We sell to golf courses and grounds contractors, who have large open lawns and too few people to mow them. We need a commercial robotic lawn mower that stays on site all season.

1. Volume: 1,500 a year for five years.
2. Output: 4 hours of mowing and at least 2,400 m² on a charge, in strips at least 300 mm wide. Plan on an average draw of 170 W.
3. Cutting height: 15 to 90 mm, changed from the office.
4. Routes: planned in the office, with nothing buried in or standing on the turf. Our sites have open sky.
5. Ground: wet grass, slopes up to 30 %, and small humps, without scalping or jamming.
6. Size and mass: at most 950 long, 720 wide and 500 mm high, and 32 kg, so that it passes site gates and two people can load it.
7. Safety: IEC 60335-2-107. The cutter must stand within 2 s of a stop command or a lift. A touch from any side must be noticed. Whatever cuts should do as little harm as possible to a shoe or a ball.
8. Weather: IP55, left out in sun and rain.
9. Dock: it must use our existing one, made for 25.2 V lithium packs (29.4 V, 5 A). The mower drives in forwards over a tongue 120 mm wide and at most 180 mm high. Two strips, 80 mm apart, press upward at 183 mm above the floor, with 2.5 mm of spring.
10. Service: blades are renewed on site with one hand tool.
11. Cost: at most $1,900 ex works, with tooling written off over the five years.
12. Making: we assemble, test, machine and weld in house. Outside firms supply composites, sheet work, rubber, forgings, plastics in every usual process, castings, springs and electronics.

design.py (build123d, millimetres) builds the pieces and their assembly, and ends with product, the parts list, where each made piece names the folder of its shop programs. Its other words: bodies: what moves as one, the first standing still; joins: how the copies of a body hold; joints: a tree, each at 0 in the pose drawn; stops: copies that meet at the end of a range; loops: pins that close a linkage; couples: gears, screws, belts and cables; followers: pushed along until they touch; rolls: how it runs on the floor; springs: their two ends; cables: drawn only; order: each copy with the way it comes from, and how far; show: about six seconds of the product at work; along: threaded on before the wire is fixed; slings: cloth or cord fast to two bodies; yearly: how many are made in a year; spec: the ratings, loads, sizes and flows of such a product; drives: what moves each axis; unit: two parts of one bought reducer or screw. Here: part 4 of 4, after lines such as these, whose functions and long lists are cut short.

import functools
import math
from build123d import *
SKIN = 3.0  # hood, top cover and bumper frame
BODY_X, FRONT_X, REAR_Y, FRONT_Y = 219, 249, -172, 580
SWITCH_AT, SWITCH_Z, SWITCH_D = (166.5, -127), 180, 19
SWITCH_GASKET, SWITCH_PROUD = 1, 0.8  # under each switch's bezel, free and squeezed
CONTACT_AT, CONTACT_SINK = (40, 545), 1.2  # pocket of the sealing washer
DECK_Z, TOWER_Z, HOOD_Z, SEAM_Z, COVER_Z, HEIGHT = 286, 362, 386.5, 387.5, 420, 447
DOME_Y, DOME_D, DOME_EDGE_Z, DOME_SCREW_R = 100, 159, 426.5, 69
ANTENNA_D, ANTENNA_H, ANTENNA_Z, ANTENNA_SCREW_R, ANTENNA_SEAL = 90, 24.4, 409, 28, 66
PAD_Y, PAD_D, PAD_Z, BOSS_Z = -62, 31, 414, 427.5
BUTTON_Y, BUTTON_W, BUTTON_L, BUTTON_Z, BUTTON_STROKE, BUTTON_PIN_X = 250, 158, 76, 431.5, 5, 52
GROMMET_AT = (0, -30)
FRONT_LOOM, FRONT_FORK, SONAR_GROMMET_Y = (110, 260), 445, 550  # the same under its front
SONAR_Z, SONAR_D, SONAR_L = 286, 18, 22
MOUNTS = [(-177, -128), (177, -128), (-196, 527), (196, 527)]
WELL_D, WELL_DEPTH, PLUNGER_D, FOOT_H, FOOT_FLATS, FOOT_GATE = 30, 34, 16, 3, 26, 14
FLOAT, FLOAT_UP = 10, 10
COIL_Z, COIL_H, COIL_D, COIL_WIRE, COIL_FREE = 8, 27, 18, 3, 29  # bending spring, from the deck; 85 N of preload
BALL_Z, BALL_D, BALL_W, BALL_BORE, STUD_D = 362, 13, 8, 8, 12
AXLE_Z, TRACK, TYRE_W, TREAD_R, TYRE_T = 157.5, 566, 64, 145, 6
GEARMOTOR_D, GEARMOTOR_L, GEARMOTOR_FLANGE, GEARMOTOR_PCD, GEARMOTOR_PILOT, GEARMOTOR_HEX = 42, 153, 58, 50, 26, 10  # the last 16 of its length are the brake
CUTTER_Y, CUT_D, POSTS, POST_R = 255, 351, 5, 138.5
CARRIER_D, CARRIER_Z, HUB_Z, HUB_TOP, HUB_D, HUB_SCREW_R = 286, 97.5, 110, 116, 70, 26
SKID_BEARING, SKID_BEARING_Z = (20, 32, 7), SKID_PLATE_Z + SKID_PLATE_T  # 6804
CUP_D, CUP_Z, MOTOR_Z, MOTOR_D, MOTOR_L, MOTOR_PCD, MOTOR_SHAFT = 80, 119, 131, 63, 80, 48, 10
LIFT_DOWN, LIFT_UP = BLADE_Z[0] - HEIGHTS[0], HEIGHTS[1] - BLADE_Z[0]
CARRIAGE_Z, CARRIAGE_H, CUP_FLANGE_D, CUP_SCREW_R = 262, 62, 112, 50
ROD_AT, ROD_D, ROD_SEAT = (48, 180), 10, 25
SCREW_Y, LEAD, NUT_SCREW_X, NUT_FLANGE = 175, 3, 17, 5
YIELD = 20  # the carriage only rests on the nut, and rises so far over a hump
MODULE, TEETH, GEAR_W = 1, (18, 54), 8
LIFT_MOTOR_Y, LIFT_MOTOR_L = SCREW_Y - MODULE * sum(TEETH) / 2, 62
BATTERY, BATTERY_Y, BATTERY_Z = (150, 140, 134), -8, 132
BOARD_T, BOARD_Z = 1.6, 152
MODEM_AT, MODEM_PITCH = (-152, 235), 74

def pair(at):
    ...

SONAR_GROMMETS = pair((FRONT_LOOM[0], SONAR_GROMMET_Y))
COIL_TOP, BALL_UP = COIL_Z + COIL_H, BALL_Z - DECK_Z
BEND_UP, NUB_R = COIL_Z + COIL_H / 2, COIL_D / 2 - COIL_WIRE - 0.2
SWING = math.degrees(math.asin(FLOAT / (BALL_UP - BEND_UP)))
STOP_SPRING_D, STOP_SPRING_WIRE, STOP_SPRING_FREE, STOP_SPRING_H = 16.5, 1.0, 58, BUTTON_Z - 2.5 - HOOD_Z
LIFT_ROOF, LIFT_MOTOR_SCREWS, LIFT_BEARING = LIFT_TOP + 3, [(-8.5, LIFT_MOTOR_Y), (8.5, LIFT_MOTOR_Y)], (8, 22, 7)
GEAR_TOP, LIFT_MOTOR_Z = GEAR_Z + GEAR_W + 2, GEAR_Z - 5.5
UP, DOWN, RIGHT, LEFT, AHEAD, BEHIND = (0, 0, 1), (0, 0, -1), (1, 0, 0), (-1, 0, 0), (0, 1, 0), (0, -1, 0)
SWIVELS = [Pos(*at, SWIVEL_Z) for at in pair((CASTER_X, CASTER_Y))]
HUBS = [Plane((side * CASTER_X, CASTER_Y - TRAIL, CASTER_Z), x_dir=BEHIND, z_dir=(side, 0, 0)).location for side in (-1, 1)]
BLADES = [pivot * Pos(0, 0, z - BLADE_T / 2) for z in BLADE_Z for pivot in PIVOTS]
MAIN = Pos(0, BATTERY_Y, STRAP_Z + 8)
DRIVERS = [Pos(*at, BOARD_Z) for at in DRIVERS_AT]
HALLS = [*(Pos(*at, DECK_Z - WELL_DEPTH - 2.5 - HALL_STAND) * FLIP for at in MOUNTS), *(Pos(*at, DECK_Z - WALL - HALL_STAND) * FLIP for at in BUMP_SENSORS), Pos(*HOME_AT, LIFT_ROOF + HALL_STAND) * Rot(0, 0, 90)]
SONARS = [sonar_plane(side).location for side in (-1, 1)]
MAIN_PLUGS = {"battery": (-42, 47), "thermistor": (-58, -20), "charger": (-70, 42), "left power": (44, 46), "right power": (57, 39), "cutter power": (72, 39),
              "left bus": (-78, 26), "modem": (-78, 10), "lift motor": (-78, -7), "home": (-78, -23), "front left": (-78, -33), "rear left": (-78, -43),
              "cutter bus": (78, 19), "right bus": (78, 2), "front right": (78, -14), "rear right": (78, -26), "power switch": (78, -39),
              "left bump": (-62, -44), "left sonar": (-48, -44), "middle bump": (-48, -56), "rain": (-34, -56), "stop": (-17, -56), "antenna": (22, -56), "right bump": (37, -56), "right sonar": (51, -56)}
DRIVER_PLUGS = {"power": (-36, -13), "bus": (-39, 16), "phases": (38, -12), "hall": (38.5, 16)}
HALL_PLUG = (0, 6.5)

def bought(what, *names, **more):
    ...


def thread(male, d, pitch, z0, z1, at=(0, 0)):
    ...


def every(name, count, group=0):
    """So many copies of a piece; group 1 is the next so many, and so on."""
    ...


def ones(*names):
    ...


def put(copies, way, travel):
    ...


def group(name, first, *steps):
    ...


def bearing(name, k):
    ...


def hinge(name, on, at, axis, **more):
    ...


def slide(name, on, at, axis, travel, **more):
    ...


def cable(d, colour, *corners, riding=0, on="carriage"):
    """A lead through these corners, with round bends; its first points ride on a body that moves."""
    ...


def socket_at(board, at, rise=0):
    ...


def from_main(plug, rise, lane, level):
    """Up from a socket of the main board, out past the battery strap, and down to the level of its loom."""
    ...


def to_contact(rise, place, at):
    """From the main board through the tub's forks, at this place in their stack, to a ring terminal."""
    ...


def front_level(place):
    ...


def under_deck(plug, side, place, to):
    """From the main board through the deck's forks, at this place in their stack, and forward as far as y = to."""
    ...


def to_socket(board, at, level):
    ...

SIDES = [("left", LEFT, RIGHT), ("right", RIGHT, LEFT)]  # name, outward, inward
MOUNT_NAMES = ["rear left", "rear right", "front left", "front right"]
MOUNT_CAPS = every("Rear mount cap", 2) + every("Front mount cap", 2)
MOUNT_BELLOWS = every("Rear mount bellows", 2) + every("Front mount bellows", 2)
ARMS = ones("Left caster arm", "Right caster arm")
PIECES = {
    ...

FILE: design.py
    **bought("sealed ultrasonic sensor M18x1, 0.1 to 1.5 m, CAN, 12 V 0.3 W, with keyed socket", "Ultrasonic sensor", finish="black plastic", grams=20, threads=[thread(True, SONAR_D, 1, 0, -14)]),
    **bought("panel nut M18x1", "Sensor nut", material="PA6", finish="black plastic", threads=[thread(False, SONAR_D, 1, 0, 4)]),
    **bought("4G and Wi-Fi modem with aerials, 5 V 2 W", "Modem", finish="black plastic", grams=70), **bought("capacitive rain sensor 16 mm, 3.3 V", "Rain sensor", finish="black plastic", grams=2),
}

BODIES = {
    "chassis": ["Tub-1"],
    **{f"{side} wheel": [*(f"{name}-{k + 1}" for name in ("Drive wheel", "Wheel hub", "Tyre", "Wheel shaft", "Wheel gearmotor output", "Wheel washer", "Wheel screw, thread lock", "Wheel cover")),
                         *every("Wheel cover screw", 3, k), *every("Axle bearing inner ring", 2, k)] for k, (side, *_) in enumerate(SIDES)},
    **{f"{side} swivel": [ARMS[k], *every("Arm collar", 2, k), *every("Caster collar", 2, k), *every("Caster spacer", 2, k), *every("Caster bearing inner ring", 4, k), *every("Caster nut", 2, k), *every("Caster shield", 2, k)]
       for k, (side, *_) in enumerate(SIDES)},
    **{f"{side} caster": [f"Caster tread-{k + 1}", *every("Caster wheel half", 2, k), *every("Caster screw", 4, k), *every("Caster bearing outer ring", 2, 2 * k + 1)] for k, (side, *_) in enumerate(SIDES)},
    "height": ones("Lead screw nut"),
    "carriage": [*ones("Carriage", "Motor cup", "Cutter motor", "Cutter seal", "Home magnet", "Bellows ring"), *every("Guide bush", 2), *every("Cup screw, thread lock", 4), *every("Cup washer", 4),
                 *every("Motor screw seal", 4), *every("Cutter motor screw, thread lock", 4), *every("Nut screw", 2), *every("Nut washer", 2)],
    "lead screw": ones("Lead screw", "Lift gear", "Gear washer", "Gear screw, thread lock", "Lift bearing inner ring"),
    "lift motor": ones("Lift gearmotor output", "Lift pinion"),
    "cutter": [*ones("Blade carrier", "Cutter hub", "Cutter motor shaft", "Key", "Hub washer", "Hub screw, thread lock", "Skid bearing inner ring"),
               *every("Carrier screw, thread lock", POSTS), *every("Pivot post", POSTS), *every("Blade screw, thread lock", 2 * POSTS)],
    "skid plate": [*ones("Skid plate", "Skid spacer", "Skid bearing outer ring"), *every("Skid standoff", POSTS), *every("Skid screw, thread lock", POSTS)],
    **{f"blade {k}": [f"Blade-{k}"] for k in range(1, 2 * POSTS + 1)},
    "bumper lift": [*every("Plunger", 4), *every("Lift magnet", 4), *every("Bending spring", 4)],
    **{f"{name} stud": [f"{piece}-{k + 1}" for piece in ("Ball stud", "Pivot pin, thread lock", "Frame bearing ball", "Stud washer", "Stud screw")] for k, name in enumerate(MOUNT_NAMES)},
    "bumper": [*ones("Rear bar", "Left fender", "Right fender", "Nose", "Handle plate"), *every("Bump magnet", 3), *every("Ultrasonic sensor", 2), *every("Sensor nut", 2), *every("Corner plate", 4), *every("Frame bearing", 4), *every("Frame screw", 24),
               *every("Frame bearing screw, thread lock", 8), *every("Oval pad", 2), *every("Handle washer", 2), *every("Handle screw", 5)],
    "stop": ones("Stop button"),
    "stop switch": ones("Stop switch plunger"),
    "power": ones("Power switch button"),
}

JOINS = [
    *([insert, "Tub-1", "press"] for insert in every("Housing insert", 8)),
    *([f"Axle bearing inner ring-{k + 1}", f"Wheel shaft-{k // 2 + 1}", "press"] for k in range(4)),
    *([f"{a}-{k}", f"{b}-{k}", how] for k in (1, 2) for a, b, how in (("Axle seal", "Drive housing", "press"), ("Circlip", "Drive housing", "snap"), ("Drive wheel", "Wheel hub", "overmould"), ("Tyre", "Drive wheel", "overmould"))),
    *([f"Caster bearing outer ring-{k}", seat, "press"] for k, seat in enumerate(["Tub-1", "Tub-1", *every("Caster wheel half", 2), "Tub-1", "Tub-1", *every("Caster wheel half", 2, 1)], 1)),
    *([collar, ARMS[k // 2], "weld"] for k, collar in enumerate(every("Arm collar", 4))), *([cap, "Tub-1", "press"] for cap in every("Swivel cap", 2)),
    *([f"Caster shield-{k}", collar, "press"] for k, collar in enumerate(("Arm collar-2", "Caster collar-2", "Arm collar-4", "Caster collar-4"), 1)),
    *([rod, "Tub-1", "press"] for rod in every("Guide rod", 2)), *([bush, "Carriage-1", "glue"] for bush in every("Guide bush", 2)),
    ["Lead screw bush-1", "Tub-1", "press"], ["Lift bearing outer ring-1", "Lift tower-1", "press"], ["Lift pinion-1", "Lift gearmotor output-1", "press"], ["Cutter seal-1", "Motor cup-1", "press"],
    ["Home magnet-1", "Carriage-1", "glue"], *([magnet, "Nose-1", "glue"] for magnet in every("Bump magnet", 3)), *([f"Lift magnet-{k}", f"Plunger-{k}", "glue"] for k in range(1, 5)),
    ["Bellows clamp-1", "Cutter bellows-1", "clamp"], ["Cutter bellows-1", "Tub-1", "press"],  # the cuff is stretched on, and it is the band that holds it
    ["Skid bearing inner ring-1", "Cutter hub-1", "press"], ["Skid bearing outer ring-1", "Skid spacer-1", "press"],
    *([standoff, "Skid plate-1", "press"] for standoff in every("Skid standoff", POSTS)), *([post, "Blade carrier-1", "press"] for post in every("Pivot post", POSTS)),
    *([standoff, "Battery strap-1", "press"] for standoff in every("Board standoff", 6)), ["Battery pad-1", "Battery strap-1", "glue"],
    ["Rain sensor-1", "Top cover-1", "glue"], ["Grommet-1", "Hood-1", "snap"], *([grommet, "Deck-1", "snap"] for grommet in every("Deck grommet", 2)), *([pad, "Rear bar-1", "glue"] for pad in every("Oval pad", 2)),
    *([bellows, cap, "press"] for bellows, cap in zip(MOUNT_BELLOWS, MOUNT_CAPS)),
]

JOINTS = [
    *(hinge(f"{side} wheel", "chassis", (out[0] * TRACK / 2, 0, AXLE_Z), LEFT) for side, out, _ in SIDES),
    *(hinge(f"{side} swivel", "chassis", at.position, UP) for (side, *_), at in zip(SIDES, SWIVELS)),
    *(hinge(f"{side} caster", f"{side} swivel", at.position, LEFT) for (side, *_), at in zip(SIDES, HUBS)),
    slide("height", "chassis", (0, SCREW_Y, CARRIAGE_Z), UP, [-LIFT_DOWN, LIFT_UP]),
    slide("carriage", "height", (0, ROD_AT[1], CARRIAGE_Z), UP, [0, YIELD], after={"height": -LIFT_DOWN}, holds_by="load"),  # the ground lifts it, and it falls back
    hinge("lead screw", "chassis", (0, SCREW_Y, LIFT_ROOF), UP), hinge("lift motor", "chassis", (0, LIFT_MOTOR_Y, LIFT_MOTOR_Z), UP),
    hinge("cutter", "carriage", (0, CUTTER_Y, HUB_TOP), DOWN), hinge("skid plate", "cutter", (0, CUTTER_Y, SKID_BEARING_Z), DOWN),
    *(hinge(f"blade {k}", "cutter", at.position, UP) for k, at in enumerate(BLADES, 1)),
    # Each plunger rises by itself, the studs swing sideways too, and the frame rests on four balls
    slide("bumper lift", "chassis", (*MOUNTS[0], DECK_Z), UP, [0, FLOAT_UP]),
    *(hinge(f"{name} stud", "bumper lift", (*at, DECK_Z + BEND_UP), RIGHT, range=[-SWING, SWING], flexes=f"Bending spring-{k + 1}") for k, (name, at) in enumerate(zip(MOUNT_NAMES, MOUNTS))),
    hinge("bumper", "rear left stud", (*MOUNTS[0], BALL_Z), RIGHT, range=[-SWING, SWING]),
    slide("stop", "chassis", (0, BUTTON_Y, BUTTON_Z), DOWN, [0, BUTTON_STROKE]),  # it also rocks on its pins
    slide("stop switch", "chassis", (0, BUTTON_Y, HOOD_Z), DOWN, [0, BUTTON_STROKE + 0.5]),
    slide("power", "chassis", (*SWITCH_AT, SWITCH_Z), UP, [0, 1.5]),
]


def drive_steps(k, side, out, inward):
    n = k + 1
    return [group(f"{side} shaft", f"Wheel shaft-{n}", put(bearing("Axle", 2 * k + 1), inward, 15), put(bearing("Axle", 2 * k + 2), out, 50)),
            group(f"{side} drive", f"Drive housing-{n}", put(f"@{side} shaft", out, 50), put(f"Circlip-{n}", out, 40), put(f"Axle seal-{n}", out, 35),
                  put([f"Wheel gearmotor-{n}", f"Wheel gearmotor output-{n}"], inward, 25), put(every("Gearmotor screw, thread lock", 4, k), inward, 20), put(f"Drive gasket-{n}", inward, 161)),
            put(every("Housing insert", 4, k), out, 15), put(f"@{side} drive", out, 161), put(every("Housing screw, thread lock", 4, k), out, 25)]


def caster_steps(k, side, out, inward):
    c = 4 * k
    return [group(f"{side} caster wheel", f"Caster wheel half-{2 * k + 1}", put(f"Caster tread-{k + 1}", inward, 80), put(f"Caster wheel half-{2 * k + 2}", inward, 45),
                  put(every("Caster screw", 2, 2 * k), out, 50), put(every("Caster screw", 2, 2 * k + 1), inward, 50),
                  put(bearing("Caster", c + 3), out, 30), put(f"Caster spacer-{2 * k + 2}", inward, 50), put(bearing("Caster", c + 4), inward, 30)),
            group(f"{side} shield", f"Caster collar-{2 * k + 2}", put(f"Caster shield-{2 * k + 2}", out, 25)),
            group(f"{side} caster", ARMS[k], put(f"Arm collar-{2 * k + 1}", UP, 65), put(f"Arm collar-{2 * k + 2}", inward, 65), put(f"Caster shield-{2 * k + 1}", inward, 80),
                  put(f"@{side} caster wheel", inward, 80), put(f"@{side} shield", inward, 25), put(f"Caster nut-{2 * k + 2}", inward, 20)),
            put(bearing("Caster", c + 1), DOWN, 15), put(f"Caster spacer-{2 * k + 1}", UP, 35), put(bearing("Caster", c + 2), UP, 15),
            put(f"@{side} caster", DOWN, 70), put(f"Caster collar-{2 * k + 1}", UP, 25), put(f"Caster nut-{2 * k + 1}", UP, 20), put(f"Swivel cap-{k + 1}", UP, 25)]


def mount_steps(k):
    n = k + 1
    return [group(f"mount {n}", f"Plunger-{n}", put(f"Return spring-{n}", UP, 50), put(f"Plunger guide-{n}", UP, 40), put(f"Mount O-ring-{n}", DOWN, 40),
                  put(f"Bending spring-{n}", UP, 20), put(f"Ball stud-{n}", UP, 10), put(f"Pivot pin, thread lock-{n}", DOWN, 82), put(f"Lift magnet-{n}", DOWN, 5)),
            put(f"@mount {n}", UP, 40), put(MOUNT_CAPS[k], UP, 90), put(every("Mount screw", 4, k), UP, 25), put(MOUNT_BELLOWS[k], UP, 50)]


def wheel_steps(k, side, out, inward):
    """The wheel is moulded on its hub and the tyre on the wheel, not pushed on"""
    n = k + 1
    return [group(f"{side} wheel", f"Wheel hub-{n}", put(f"Drive wheel-{n}", out, 70), put(f"Tyre-{n}", out, 70)), put(f"@{side} wheel", out, 70), put(f"Wheel washer-{n}", out, 15), put(f"Wheel screw, thread lock-{n}", out, 25),
            put(f"Wheel cover-{n}", out, 15), put(every("Wheel cover screw", 3, k), out, 20)]


ORDER = [
    {"put": ["Tub-1"]}, put("Power switch gasket-1", DOWN, 60), put(ones("Power switch", "Power switch button"), DOWN, 90), put("Power switch nut-1", UP, 30), put("Dock plate-1", DOWN, 60), put(every("Dock screw", 2), DOWN, 40),
    put(every("Contact sealing washer", 2), DOWN, 10), put(every("Charging contact", 2), DOWN, 25), put(every("Contact washer", 2), UP, 20), put(every("Contact nut", 2), UP, 20),
    put(every("Ring terminal", 2), UP, 15), put(every("Terminal nut", 2), UP, 15),
    *(step for k, side in enumerate(SIDES) for step in caster_steps(k, *side) + drive_steps(k, *side)),
    put(every("Guide rod", 2) + ["Lead screw bush-1"], UP, 30),
    group("bellows", "Cutter bellows-1", put("Bellows ring-1", UP, 10), put("Bellows clamp-1", DOWN, 10)),
    group("carriage", "Motor cup-1", put(ones("Cutter motor", "Cutter motor shaft"), UP, 210), put("Cutter seal-1", DOWN, 40), put(every("Motor screw seal", 4), DOWN, 12), put(every("Cutter motor screw, thread lock", 4), DOWN, 25),
          put("Carriage-1", UP, 65), put("@bellows", DOWN, 205), put(every("Cup washer", 4), UP, 15), put(every("Cup screw, thread lock", 4), UP, 30), put("Guide bush-1", DOWN, 20), put(["Guide bush-2", "Home magnet-1"], UP, 20),
          put(ones("Lead screw", "Lead screw nut"), DOWN, 100), put(every("Nut washer", 2), DOWN, 5), put(every("Nut screw", 2), DOWN, 20)),
    put("@carriage", UP, 190),
    group("lift tower", "Lift tower-1", put(ones("Lift gearmotor", "Lift gearmotor output"), DOWN, 200), put(every("Lift motor screw, thread lock", 2), UP, 12), put("Lift pinion-1", UP, 12),
          put("Hall board-8", UP, 10), put(every("Hall board screw", 2, 7), UP, 12)),
    put("@lift tower", UP, 200), put(every("Tower screw", 4), UP, 20), put(bearing("Lift", 1), UP, 25), put(every("Keeper washer", 2), UP, 5), put(every("Keeper screw", 2), UP, 12),
    put("Lift gear-1", UP, 15), put("Gear washer-1", UP, 5), put("Gear screw, thread lock-1", UP, 12),
    put([*every("Driver board", 3), "Modem-1"], UP, 90), put(every("Driver board screw", 12) + every("Modem screw", 2), UP, 15), put("Battery-1", UP, 110),
    group("strap", "Battery strap-1", put(every("Board standoff", 6), DOWN, 15), put("Battery pad-1", DOWN, 15)),
    put("@strap", UP, 75), put(every("Strap screw", 4), UP, 20), put("Main board-1", UP, 15), put(every("Main board screw", 6), UP, 12), put("Rim seal-1", UP, 10),
    group("deck", "Deck-1", put(every("Hall board", 7), DOWN, 50), put(every("Hall board screw", 14), DOWN, 12), put(["Vent-1", *every("Deck grommet", 2)], UP, 15), put("Vent nut-1", DOWN, 15)),
    put("@deck", UP, 130), put(every("Rim screw", 18), UP, 25), *(step for k in range(4) for step in mount_steps(k)),
    group("top cover", "Top cover-1", put("Antenna dome-1", UP, 10), put(every("Dome screw", 4), DOWN, 15), put("Rain sensor-1", DOWN, 25)),
    group("hood", "Hood-1", put("Stop switch gasket-1", UP, 5), put(ones("Stop switch", "Stop switch plunger"), UP, 30), put("Stop switch nut-1", DOWN, 25), put(["Antenna O-ring-1", *every("Cover O-ring", 6)], UP, 5),
          put(ones("Antenna", "Grommet"), UP, 15), put(every("Antenna screw", 3), DOWN, 15), put(every("Stop spring", 2), UP, 35), put("Stop button-1", UP, 45), put("@top cover", UP, 50), put(every("Cover screw", 6), DOWN, 25)),
    put("Hood gasket-1", UP, 10), put("@hood", UP, 20), put(every("Hood screw", 8), UP, 20),
    *(step for k, side in enumerate(SIDES) for step in wheel_steps(k, *side)),
    *(group(f"corner {k + 1}", f"Corner plate-{k + 1}", put([f"Frame bearing-{k + 1}", f"Frame bearing ball-{k + 1}"], UP, 10), put(every("Frame bearing screw, thread lock", 2, k), UP, 15)) for k in range(4)),
    group("nose", "Nose-1", *(step for k, at in enumerate(SONARS, 1) for step in (put(f"Ultrasonic sensor-{k}", list(at.z_axis.direction), 25), put(f"Sensor nut-{k}", list(-at.z_axis.direction), 25))),
          put(every("Bump magnet", 3), DOWN, 5)),
    group("bumper", "Rear bar-1", put(every("Oval pad", 2), BEHIND, 10), put("Handle plate-1", DOWN, 10), put(every("Handle washer", 2), DOWN, 5), put(every("Handle screw", 5), DOWN, 25),
          put(ones("Left fender", "Right fender"), DOWN, 100), *(put(f"@corner {k}", DOWN, 250) for k in range(1, 5)), put("@nose", UP, 280), put(every("Frame screw", 24), DOWN, 25)),
    put("@bumper", UP, 330), put(every("Stud washer", 4), UP, 25), put(every("Stud screw", 4), UP, 40), put("Key-1", RIGHT, 10),
    group("skid plate", "Skid plate-1", put(every("Skid standoff", POSTS), DOWN, 15)),
    group("skid", "Skid spacer-1", put(bearing("Skid", 1), DOWN, 10), put("@skid plate", DOWN, 10), put(every("Skid screw, thread lock", POSTS), UP, 12)),
    group("cutter", "Blade carrier-1", put(every("Pivot post", POSTS), UP, 20), put("Cutter hub-1", UP, 25), put(every("Carrier screw, thread lock", POSTS), UP, 20), put("@skid", DOWN, 15),
          put(every("Blade", POSTS), DOWN, 3), put(every("Blade screw, thread lock", POSTS), DOWN, 12), put(every("Blade", POSTS, 1), UP, 5), put(every("Blade screw, thread lock", POSTS, 1), UP, 12)),
    put("@cutter", DOWN, 40), put("Hub washer-1", DOWN, 15), put("Hub screw, thread lock-1", DOWN, 25),
]

# Supply and wiring
# Battery rail, 25.2 V, 25 A: pack -> 30 A fuse -> relay -> three driver boards. The controller first fills their capacitors through 100 ohms, and reads the rail before it closes the relay and after it opens.
# Charging, 29.4 V 5 A: contacts -> ring terminals -> 7 A fuse -> MOSFET -> two diodes side by side -> pack, and back through a shunt. The controller reads the dock's volts, the current and the pack's thermistor, and charges from 0 to 45 C.
# Standby rail, 25.2 V, 1 A, behind a 3 A fuse and the power switch, and ahead of the relay: the drivers' gates and logic. From it 12 V, 1 A: relay coil, ultrasonic sensors. 5 V, 1 A: antenna, modem.
# 3.3 V, 0.3 A: controller, tilt sensor, Hall boards, rain sensor. Switched off, the controller holds this rail up until the disc stands.
# Wheel gearmotors (4 A, 8 A peak) and cutter motor (8 A, 12 A peak): a driver board each, by a phase lead and a Hall lead. Driver boards: a power lead, and a bus lead with CAN, standby rail and brake line.
# Wheel brakes (0.08 A each to release): from the battery rail behind the relay, through the wheels' driver boards and two more cores in their phase leads. The brake line drops them too.
# Lift gearmotor (0.3 A) and its encoder: bridge on the main board, one six-core lead. Antenna, modem, rain sensor, home board and thermistor: one lead each to the main board.
# Stop switch: in series with the relay's coil; a comparator on each front lift sensor gates the same coil. Either cuts all four drives and lets go of the brake line, without the controller, which then waits for a restart.
# Two ultrasonic sensors slow the machine to 0.25 m/s ahead of an obstacle: 0.9 J, from which it brakes in 5 mm, within the bumper's float.
# The leads of the lift, collision and ultrasonic sensors go on with the deck, and are plugged into the main board through its opening.
CABLES = [
    cable(7, "red", (-42, BATTERY_Y + BATTERY[1] / 2, 235), (-42, 95, 235), (-42, 95, 325), *to_socket(MAIN, MAIN_PLUGS["battery"], 325)),
    cable(3, "white", (-58, BATTERY_Y + BATTERY[1] / 2, 235), (-58, 84, 235), (-58, 84, 316), *to_socket(MAIN, MAIN_PLUGS["thermistor"], 316)),
    cable(5, "red", *from_main("left power", 66, -134, 225), *to_socket(DRIVERS[0], DRIVER_PLUGS["power"], 225)),
    cable(5, "red", *from_main("right power", 46, 116, 225), *to_socket(DRIVERS[1], DRIVER_PLUGS["power"], 225)),
    cable(5, "red", *from_main("cutter power", 36, 123, 235), (123, 180, 235), *to_socket(DRIVERS[2], DRIVER_PLUGS["power"], 235)),
    cable(4, "grey", *from_main("left bus", 30, -126, 240), *to_socket(DRIVERS[0], DRIVER_PLUGS["bus"], 240)),
    cable(4, "grey", *from_main("right bus", 30, 130, 212), (130, 100, 212), *to_socket(DRIVERS[1], DRIVER_PLUGS["bus"], 212)),
    cable(4, "grey", *from_main("cutter bus", 30, 136, 243), *to_socket(DRIVERS[2], DRIVER_PLUGS["bus"], 243)),
    *(cable(d, colour, (s * x, GEARMOTOR_D / 2, AXLE_Z), (s * x, 62, AXLE_Z), (s * x, 62, z), *to_socket(board, DRIVER_PLUGS[plug], z))
      for s, board in zip((-1, 1), DRIVERS) for d, colour, x, z, plug in ((5, "yellow", 140, 196, "phases"), (3, "blue", 150, 188, "hall"))),
    *(cable(d, colour, (14, y, MOTOR_Z + MOTOR_L - 4), (14, y, 325), (110, y, 345), *to_socket(DRIVERS[2], DRIVER_PLUGS[plug], 300), riding=2)
      for d, colour, y, plug in ((6, "yellow", CUTTER_Y - 14, "phases"), (3, "blue", CUTTER_Y + 14, "hall"))),
    cable(4, "black", *from_main("lift motor", 30, -112, 222), (-112, 84, 222), (-70, 104, 222), (0, 104, 222), (0, LIFT_MOTOR_Y, 222), (0, LIFT_MOTOR_Y, LIFT_MOTOR_Z - LIFT_MOTOR_L)),
    cable(4, "black", *from_main("modem", 30, -119, 210), (-119, 200, 210), (*MODEM_AT, 210), (*MODEM_AT, BOARD_Z + 17)),
    cable(3, "black", *reversed(to_socket(MAIN, MAIN_PLUGS["home"], LIFT_ROOF + 26)), *to_socket(HALLS[7], HALL_PLUG, LIFT_ROOF + 26)),
    *(cable(3, "black", *from_main(name, 26, math.copysign(112, at[0]), 222), *to_socket(board, HALL_PLUG, 222)) for name, at, board in zip(MOUNT_NAMES[:2], MOUNTS, HALLS)),
    *(cable(3, "black", *under_deck(name, s, 0, FRONT_FORK + 25), (s * FRONT_LOOM[0], socket_at(board, HALL_PLUG)[1], 222), *to_socket(board, HALL_PLUG, 222)) for s, name, board in zip((-1, 1), MOUNT_NAMES[2:], HALLS[2:])),
    *(cable(3, "black", *under_deck(f"{name} bump", s, place, socket_at(board, HALL_PLUG)[1]), *to_socket(board, HALL_PLUG, front_level(place)))
      for (name, s, place), board in zip((("left", -1, 2), ("right", 1, 2), ("middle", -1, 3)), HALLS[4:])),
    *(cable(2.5, "grey", *(tuple((at * Pos(0, 0, -z)).position) for z in (SONAR_L, SONAR_L + 11)), (x, FRONT_Y + 14, 322), (x, y, 322), *reversed(under_deck(f"{side} sonar", out[0], 1, y)), riding=3, on="bumper")
      for (side, out, _), at, (x, y) in zip(SIDES, SONARS, SONAR_GROMMETS)),
    cable(4, "red", *from_main("power switch", 36, 122, 226), (122, SWITCH_AT[1], 226), (*SWITCH_AT, 226), (*SWITCH_AT, SWITCH_Z - SWITCH_PROUD + 28)),
    *(cable(3, colour, *to_contact(rise, place, at)) for colour, rise, place, at in zip(("red", "black"), (34, 38), (0, 1), pair(CONTACT_AT))),
    cable(3, "red", (0, BUTTON_Y, HOOD_Z + SWITCH_PROUD - 24), (0, BUTTON_Y, 350), (-95, BUTTON_Y, 350), (-95, -10, 350), *to_socket(MAIN, MAIN_PLUGS["stop"], 350)),
    cable(4, "white", (0, DOME_Y, ANTENNA_Z - 10), (0, DOME_Y, 356), *to_socket(MAIN, MAIN_PLUGS["antenna"], 356)),
    cable(2.5, "black", (0, PAD_Y - 2, PAD_Z - SKIN - 3), (0, PAD_Y - 2, 398.5), (*GROMMET_AT, 398.5), (*GROMMET_AT, 335), *to_socket(MAIN, MAIN_PLUGS["rain"], 335)),
]

product = {
    "name": "Robotic lawn mower",
    "yearly": 1500,
    "pieces": PIECES,
    "bodies": BODIES,
    "joins": JOINS,
    "joints": JOINTS,
    "loops": [{"between": [f"{name} stud", "bumper"], "type": "ball", "at": [*at, BALL_Z], "axis": RIGHT} for name, at in zip(MOUNT_NAMES[1:], MOUNTS[1:])],
    "stops": [{"joint": "height", "at": -LIFT_DOWN, "between": ["Carriage-1", "Tub-1"]}, {"joint": "height", "at": LIFT_UP, "between": ["Carriage-1", "Lift tower-1"]},
              {"joint": "carriage", "at": 0, "between": ["Carriage-1", "Lead screw nut-1"]}, {"joint": "carriage", "at": YIELD, "between": ["Nut washer-1", "Lead screw nut-1"]},
              {"joint": "bumper lift", "at": 0, "between": ["Plunger-1", "Deck-1"]}, {"joint": "bumper lift", "at": FLOAT_UP, "between": ["Plunger-1", "Plunger guide-1"]},
              {"joint": "stop", "at": 0, "between": ["Stop button-1", "Top cover-1"]}, {"joint": "stop", "at": BUTTON_STROKE, "between": ["Stop button-1", "Hood-1"]}],
    "couples": [{"follows": "lead screw", "drive": "height", "ratio": -360 / LEAD, "between": ["Lead screw-1", "Lead screw nut-1"], "unit": True},
                {"follows": "lift motor", "drive": "lead screw", "ratio": -TEETH[1] / TEETH[0], "between": ["Lift pinion-1", "Lift gear-1"]}],
    "followers": [{"joint": "stop switch", "between": ["Stop switch plunger-1", "Stop button-1"], "toward": -1}],

    "springs": [*({"copy": f"Return spring-{k + 1}", "from": ["bumper lift", [*at, DECK_Z - WELL_DEPTH + FOOT_H]], "to": ["chassis", [*at, DECK_Z]]} for k, at in enumerate(MOUNTS)),
                *({"copy": f"Bending spring-{k + 1}", "from": ["bumper lift", [*at, DECK_Z + COIL_Z]], "to": [f"{name} stud", [*at, DECK_Z + COIL_TOP]]} for k, (name, at) in enumerate(zip(MOUNT_NAMES, MOUNTS))),
                *({"copy": f"Stop spring-{k + 1}", "from": ["chassis", [*at, HOOD_Z]], "to": ["stop", [*at, HOOD_Z + STOP_SPRING_H]]} for k, at in enumerate(pair((BUTTON_PIN_X, BUTTON_Y))))],
    # The bellows only fold between their bodies, and stop nothing
    "slings": [["Cutter bellows-1", "chassis", "carriage"], *([bellows, "chassis", f"{name} stud"] for bellows, name in zip(MOUNT_BELLOWS, MOUNT_NAMES))],
    "rolls": {"along": AHEAD, "wheels": [[f"{side} {kind}", f"{tyre}-{k + 1}"] for kind, tyre in (("wheel", "Tyre"), ("caster", "Caster tread")) for k, (side, *_) in enumerate(SIDES)]},
    "drives": [*({"joint": f"{side} wheel", "by": [f"Wheel gearmotor-{k + 1}", f"Wheel gearmotor output-{k + 1}"], "rated": 10, "peak": 15, "speed": 255} for k, (side, *_) in enumerate(SIDES)),
               {"joint": "cutter", "by": ["Cutter motor-1", "Cutter motor shaft-1"], "rated": 0.8, "peak": 1.2, "speed": 13200},
               {"joint": "height", "by": ["Lift gearmotor-1", "Lift gearmotor output-1"], "rated": 150, "peak": 250, "speed": 3}],
    "cables": CABLES,
    "order": ORDER,
    "show": [{"move": {"height": -50, "cutter": 720}, "seconds": 1.5}, {"move": {"roll": 700, "cutter": 2880}, "seconds": 2.5, "steady": True},
             {"move": {"rear left stud": 9, "cutter": 3240}, "seconds": 0.4}, {"move": {"roll": 400, "rear left stud": 0, "left swivel": 180, "right swivel": -180, "cutter": 3960}, "seconds": 1.2},
             {"move": {"height": LIFT_UP, "stop": BUTTON_STROKE}, "seconds": 1}],
    "spec": {"size": [838, 640, 447], "grams": 28100, "volts": 25.2, "watts": 170, "run_hours": 4, "ip": 55, "use": "vehicle, outdoor, wet"},
}
